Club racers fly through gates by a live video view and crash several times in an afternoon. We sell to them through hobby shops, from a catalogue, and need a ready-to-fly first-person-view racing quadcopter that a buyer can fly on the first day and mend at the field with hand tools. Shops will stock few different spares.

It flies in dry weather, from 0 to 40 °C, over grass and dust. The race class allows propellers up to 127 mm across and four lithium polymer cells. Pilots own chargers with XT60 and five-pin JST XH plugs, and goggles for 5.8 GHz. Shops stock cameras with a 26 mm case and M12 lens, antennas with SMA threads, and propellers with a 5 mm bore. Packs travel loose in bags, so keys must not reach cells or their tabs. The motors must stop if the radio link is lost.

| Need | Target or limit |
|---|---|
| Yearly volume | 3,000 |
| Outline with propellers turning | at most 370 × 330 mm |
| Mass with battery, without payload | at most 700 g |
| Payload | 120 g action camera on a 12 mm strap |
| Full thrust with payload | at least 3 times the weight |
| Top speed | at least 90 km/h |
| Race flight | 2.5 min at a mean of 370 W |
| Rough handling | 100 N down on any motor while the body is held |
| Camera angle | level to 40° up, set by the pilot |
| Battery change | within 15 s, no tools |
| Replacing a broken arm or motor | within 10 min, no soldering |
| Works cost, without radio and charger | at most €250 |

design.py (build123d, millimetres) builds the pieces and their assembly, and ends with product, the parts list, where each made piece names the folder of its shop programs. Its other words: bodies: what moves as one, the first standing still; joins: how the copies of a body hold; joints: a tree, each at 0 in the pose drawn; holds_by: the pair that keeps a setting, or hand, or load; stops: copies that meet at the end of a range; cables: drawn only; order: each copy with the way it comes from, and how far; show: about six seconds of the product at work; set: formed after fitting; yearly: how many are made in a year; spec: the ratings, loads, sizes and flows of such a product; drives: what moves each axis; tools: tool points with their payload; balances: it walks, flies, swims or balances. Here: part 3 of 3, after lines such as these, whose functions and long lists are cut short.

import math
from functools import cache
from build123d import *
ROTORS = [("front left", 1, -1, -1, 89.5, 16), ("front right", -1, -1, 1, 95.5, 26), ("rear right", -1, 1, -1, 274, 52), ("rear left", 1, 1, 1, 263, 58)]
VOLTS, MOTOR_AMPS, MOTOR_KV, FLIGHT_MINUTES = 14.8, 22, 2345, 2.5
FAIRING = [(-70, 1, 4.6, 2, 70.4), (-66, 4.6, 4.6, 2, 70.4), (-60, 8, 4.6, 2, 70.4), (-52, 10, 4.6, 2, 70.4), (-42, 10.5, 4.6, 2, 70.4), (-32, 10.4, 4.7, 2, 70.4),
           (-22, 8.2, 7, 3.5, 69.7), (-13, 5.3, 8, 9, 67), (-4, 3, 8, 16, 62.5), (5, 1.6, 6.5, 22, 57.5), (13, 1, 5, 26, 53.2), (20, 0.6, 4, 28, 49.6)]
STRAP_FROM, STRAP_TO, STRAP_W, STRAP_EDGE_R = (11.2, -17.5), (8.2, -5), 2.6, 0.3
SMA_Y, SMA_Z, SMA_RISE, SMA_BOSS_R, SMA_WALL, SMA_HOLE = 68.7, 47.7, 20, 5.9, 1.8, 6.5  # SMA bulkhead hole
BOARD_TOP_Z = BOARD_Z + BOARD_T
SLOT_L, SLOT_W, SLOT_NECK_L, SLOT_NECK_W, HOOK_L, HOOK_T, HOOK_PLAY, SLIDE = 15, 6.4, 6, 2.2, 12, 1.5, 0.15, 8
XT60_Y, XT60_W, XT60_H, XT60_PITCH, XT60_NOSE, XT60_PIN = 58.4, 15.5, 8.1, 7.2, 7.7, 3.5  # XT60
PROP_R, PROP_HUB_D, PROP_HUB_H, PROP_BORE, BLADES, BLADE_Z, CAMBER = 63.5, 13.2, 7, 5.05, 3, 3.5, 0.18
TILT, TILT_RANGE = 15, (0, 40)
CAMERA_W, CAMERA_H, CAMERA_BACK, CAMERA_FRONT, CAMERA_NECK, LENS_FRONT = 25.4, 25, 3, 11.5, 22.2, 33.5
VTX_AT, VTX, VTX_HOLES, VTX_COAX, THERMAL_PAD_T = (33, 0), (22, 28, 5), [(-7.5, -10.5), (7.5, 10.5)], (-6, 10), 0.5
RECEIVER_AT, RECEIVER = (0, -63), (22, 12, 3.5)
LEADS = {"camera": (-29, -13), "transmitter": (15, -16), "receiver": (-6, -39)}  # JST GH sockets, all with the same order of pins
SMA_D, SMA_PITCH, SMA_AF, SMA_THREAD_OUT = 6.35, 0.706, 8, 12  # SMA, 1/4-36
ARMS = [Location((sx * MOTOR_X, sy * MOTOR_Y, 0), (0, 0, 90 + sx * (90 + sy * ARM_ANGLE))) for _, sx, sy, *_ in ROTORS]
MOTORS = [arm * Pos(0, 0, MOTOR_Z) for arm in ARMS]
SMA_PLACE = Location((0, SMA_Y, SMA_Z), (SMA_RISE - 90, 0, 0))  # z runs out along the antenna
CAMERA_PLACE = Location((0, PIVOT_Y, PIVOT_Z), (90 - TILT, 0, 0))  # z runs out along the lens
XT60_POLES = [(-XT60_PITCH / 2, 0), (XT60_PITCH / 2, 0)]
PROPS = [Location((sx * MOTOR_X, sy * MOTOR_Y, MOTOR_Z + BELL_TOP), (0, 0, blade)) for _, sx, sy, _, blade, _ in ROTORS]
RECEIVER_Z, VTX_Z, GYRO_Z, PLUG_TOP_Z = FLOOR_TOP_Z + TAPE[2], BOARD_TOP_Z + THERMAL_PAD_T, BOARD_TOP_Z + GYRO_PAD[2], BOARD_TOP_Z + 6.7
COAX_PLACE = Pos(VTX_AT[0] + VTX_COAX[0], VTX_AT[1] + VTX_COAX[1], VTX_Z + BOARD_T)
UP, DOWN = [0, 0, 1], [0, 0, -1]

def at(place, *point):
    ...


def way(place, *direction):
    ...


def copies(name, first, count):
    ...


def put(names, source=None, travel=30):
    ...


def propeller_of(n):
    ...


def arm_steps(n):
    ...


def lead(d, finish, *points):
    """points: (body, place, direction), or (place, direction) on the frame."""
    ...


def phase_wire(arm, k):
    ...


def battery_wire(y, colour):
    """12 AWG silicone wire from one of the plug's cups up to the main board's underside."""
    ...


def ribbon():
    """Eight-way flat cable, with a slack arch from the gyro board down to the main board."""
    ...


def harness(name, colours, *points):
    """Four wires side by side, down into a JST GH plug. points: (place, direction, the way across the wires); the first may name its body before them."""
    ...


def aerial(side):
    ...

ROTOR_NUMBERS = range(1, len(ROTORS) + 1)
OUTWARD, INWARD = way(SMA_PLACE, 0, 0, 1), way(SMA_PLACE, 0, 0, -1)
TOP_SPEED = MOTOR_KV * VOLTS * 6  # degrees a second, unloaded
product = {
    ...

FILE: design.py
    # 2345 rpm/V is 0.0041 N m/A: 0.087 N m at the controllers' limit of 22 A (about 6.4 N of thrust), 0.06 at a steady 15 A. The speed is the unloaded one.
    "drives": [{"joint": name, "by": [f"Stator core-{n}", f"Flux ring-{n}"], "rated": 0.06, "peak": 0.087, "speed": TOP_SPEED} for n, (name, *_) in enumerate(ROTORS, 1)],
    "tools": [{"on": "Top cover-1", "at": [0, STRAP_FROM[1], FAIRING[7][4]], "payload_kg": 0.12}],  # an action camera on a strap
    "balances": True,

    # Rails. 14.8 V (16.8 full), 88 A at most, 8 A in a hover: four cells -> 100 A fuse on the pack board -> XT60 -> two 12 AWG wires -> the main board's planes -> MR30 -> each speed controller.
    #        14.8 V, 2 A fuse on the main board: the step-down converter. Every board on the pack's voltage has a suppressor diode.
    #        9 V, 0.1 A: a regulator on each speed controller -> its gate drivers, whose inputs are pulled low while the processor is in reset.
    #        5 V, 2 A: step-down converter -> camera, receiver, video transmitter (0.6 A; it stays at 25 mW until the craft is armed), buzzer.
    #             All three JST GH leads have 5 V, ground and two signals on the same pins, so a plug in the wrong socket harms nothing.
    #        3.3 V, 0.15 A: regulators on the main board (processor, and the gyro board by its flat cable) and on each speed controller.
    # Motors: three 20 AWG phase wires each, from the transistor bridge in its arm, which a shunt limits to 22 A; throttle goes out and telemetry comes back on the arm plug's third pole.
    # Cells: an outside balance charger watches each one through 5 A fuses and the JST XH socket. In flight nothing cuts them off, since the craft would fall:
    #        the main board measures the pack, and warns by buzzer and telemetry at 14 V.
    # No brakes, encoders or fans. Stop: the radio's arming switch or the loss of the link, through the receiver's lead; sliding the pack off cuts all power.
    "cables": [
        *[phase_wire(place, k) for place in ARMS for k in (-1, 0, 1)],
        battery_wire(XT60_POLES[0][0], "red"), battery_wire(XT60_POLES[1][0], "black"), ribbon(),
        # The camera's lead and the coaxial lead lie in loops under the dome: with both plugged in, the cover lifts 70 mm.
        *harness("camera", ("red", "black", "yellow", "blue"), ("camera", at(CAMERA_PLACE, 0, -7, -CAMERA_BACK - 2), way(CAMERA_PLACE, 0, 0, -1), (1, 0, 0)), ((0, -12, 42), (0, 1, 0), (1, 0, 0)),
                 ((0, 6, 43), (0, 1, 0), (1, 0, 0)), ((-14, 18, 43), (-1, 0, 0), (0, 1, 0)), ((-29, 5, 42), (0, -1, 0), (-1, 0, 0)), ((-29, -7, 41), (0, -1, -0.1), (-1, 0, 0))),
        *harness("transmitter", ("red", "black", "yellow", "green"), ((VTX_AT[0], -VTX[1] / 2, VTX_Z + 0.9), (0, -1, 0.2), (1, 0, 0)), ((31, -18, VTX_Z + 6), (-0.4, 0, 1), (1, 0, 0.4)),
                 ((21.5, -17, PLUG_TOP_Z + 7), (-1, 0, 0), (0, 0, 1)), ((*LEADS["transmitter"], PLUG_TOP_Z + 0.8), DOWN, (-1, 0, 0))),
        *harness("receiver", ("red", "black", "white", "green"), ((-4, RECEIVER_AT[1] + 4, RECEIVER_Z + RECEIVER[2]), (0, 0.3, 1), (-1, 0, 0)), ((-5, -52, BOARD_TOP_Z + 4), (0, 1, 0.6), (-1, 0, 0)),
                 ((-6, -41.7, PLUG_TOP_Z + 2.7), (0, 1, 0), (-1, 0, 0))),
        lead(1.8, "#b98a5a plastic", (at(COAX_PLACE, 0, 4, 1.5), (0, 1, 0)), ((22, 29, 39), (-0.5, 0.7, 0.5)), ((2, 39, 45), (-1, 0, 0)), ((-17, 31, 43), (0, -1, -0.2)), ((-8.5, 23, 40), (1, 0, -0.2)),
             ((0, 32, 39), (0, 1, 0)), (at(SMA_PLACE, 0, 0, -SMA_WALL - 19), OUTWARD), (at(SMA_PLACE, 0, 0, -SMA_WALL - 7), OUTWARD)),
        aerial(1), aerial(-1),  # the receiver's aerials: their free ends are taped to the chassis wall
    ],
    "order": [
        *[step for n in ROTOR_NUMBERS for step in arm_steps(n)],
        {"group": "board", "steps": [put("Main board-1"), put(copies("Arm socket", 1, 4) + copies("Lead socket", 1, 3), UP, 8), put(["Thermal pad-1", "Gyro pad-1"], UP, 15),
                                     put(["Video transmitter-1", "Gyro board-1"], UP, 15), put(copies("Transmitter screw", 1, 2), UP, 12), put(copies("Transmitter nut", 1, 2), DOWN, 6)]},
        {"group": "cover", "steps": [
            put("Top cover-1"), put(copies("Insert", 1, 8), DOWN, 8), put("Button-1", UP, 20),
            {"put": ["Antenna socket-1"], "path": [[(SMA_THREAD_OUT + SMA_WALL + 1.3) * v for v in INWARD], [0, 0, -25]]}, put("Antenna washer-1", OUTWARD, 20), put("Antenna nut-1", OUTWARD, 20),
            {"put": ["Camera-1", "Lens-1", "Lens glass-1"], "path": [[0, -11, 6], [0, 0, 40]]}, put(copies("Friction washer", 1, 2), DOWN, 25),
            *[put(f"{name}-{n}", [side, 0, 0], 8) for n, side in ((1, 1), (2, -1)) for name in ("Camera washer", "Camera screw")]]},
        {"group": "lid", "steps": [put("Battery lid-1"), put(copies("Cell pad", 1, 2) + copies("Slot cap", 1, 4), DOWN, 15)]},
        {"group": "cells", "steps": [
            put("Pack board-1"), put(["Battery socket-1", "Balance socket-1"], UP, 10), put(copies("Cell", 1, 2), DOWN, 12), put(copies("Cell", 3, 2), UP, 12),
            {"put": ["@lid"], "path": [[-XT60_NOSE - 2.3, 0, 0], [0, 0, 20]]}]},
        {"group": "battery", "steps": [put("Battery tub-1"), put("@cells", UP, 25)]},  # the tub lies in the welder's nest
        put("Chassis-1"), put(copies("Insert", 9, 4), UP, 15), put(copies("Pack pad", 1, 2), DOWN, 15), put(copies("Foam tape", 1, 2), UP, 30), put(["Battery plug-1", "Receiver-1"], UP, 30),
        put("@board", UP, 30), put(copies("Button screw", 17, 4), UP, 20),  # the battery's wires stand up through the board, and are soldered from above
        put(copies("Lead plug", 2, 2), UP, 15), *[put(f"@arm {n}", way(ARMS[n - 1], -1, 0, 0), 35) for n in ROTOR_NUMBERS],
        put(["Lead plug-1", "Coax plug-1"], UP, 15),  # the cover, with camera and antenna socket, is held beside the chassis on these two leads
        put("@cover", UP, 30), put(copies("Arm screw", 1, 8), DOWN, 25), put(["Antenna plug-1", "Antenna-1"], OUTWARD, 15),
        put([propeller_of(n) for n in ROTOR_NUMBERS], UP, 20), *[put([f"Propeller nut-{n}", f"Nut insert-{n}"], UP, 12) for n in ROTOR_NUMBERS],
        {"put": ["@battery"], "path": [[SLIDE, 0, 0], [0, 0, -25]]},
    ],
    "show": [
        {"move": {"camera tilt": TILT_RANGE[0] - TILT}, "seconds": 0.7},
        {"move": {"camera tilt": TILT_RANGE[1] - TILT}, "seconds": 1.1},
        {"move": {name: hand * 360 for name, _, _, hand, *_ in ROTORS}, "seconds": 1.5},
        {"move": {name: hand * 2520 for name, _, _, hand, *_ in ROTORS}, "seconds": 3, "steady": True},
    ],
    "spec": {
        "grams": 550,
        "volts": VOLTS, "watts": 370, "run_hours": round(FLIGHT_MINUTES / 60, 3),  # the mean of a race
        "loads": [{"on": propeller_of(1), "newtons": 9, "way": UP, "at": at(PROPS[0], 0, 0, BLADE_Z)},  # the most thrust that such a motor gives
                  {"on": "Arm-1", "newtons": 100, "way": DOWN, "at": at(MOTORS[0], 0, 0, 0)}],  # a hand's full force on one motor, while the other hand holds the body
    },
}
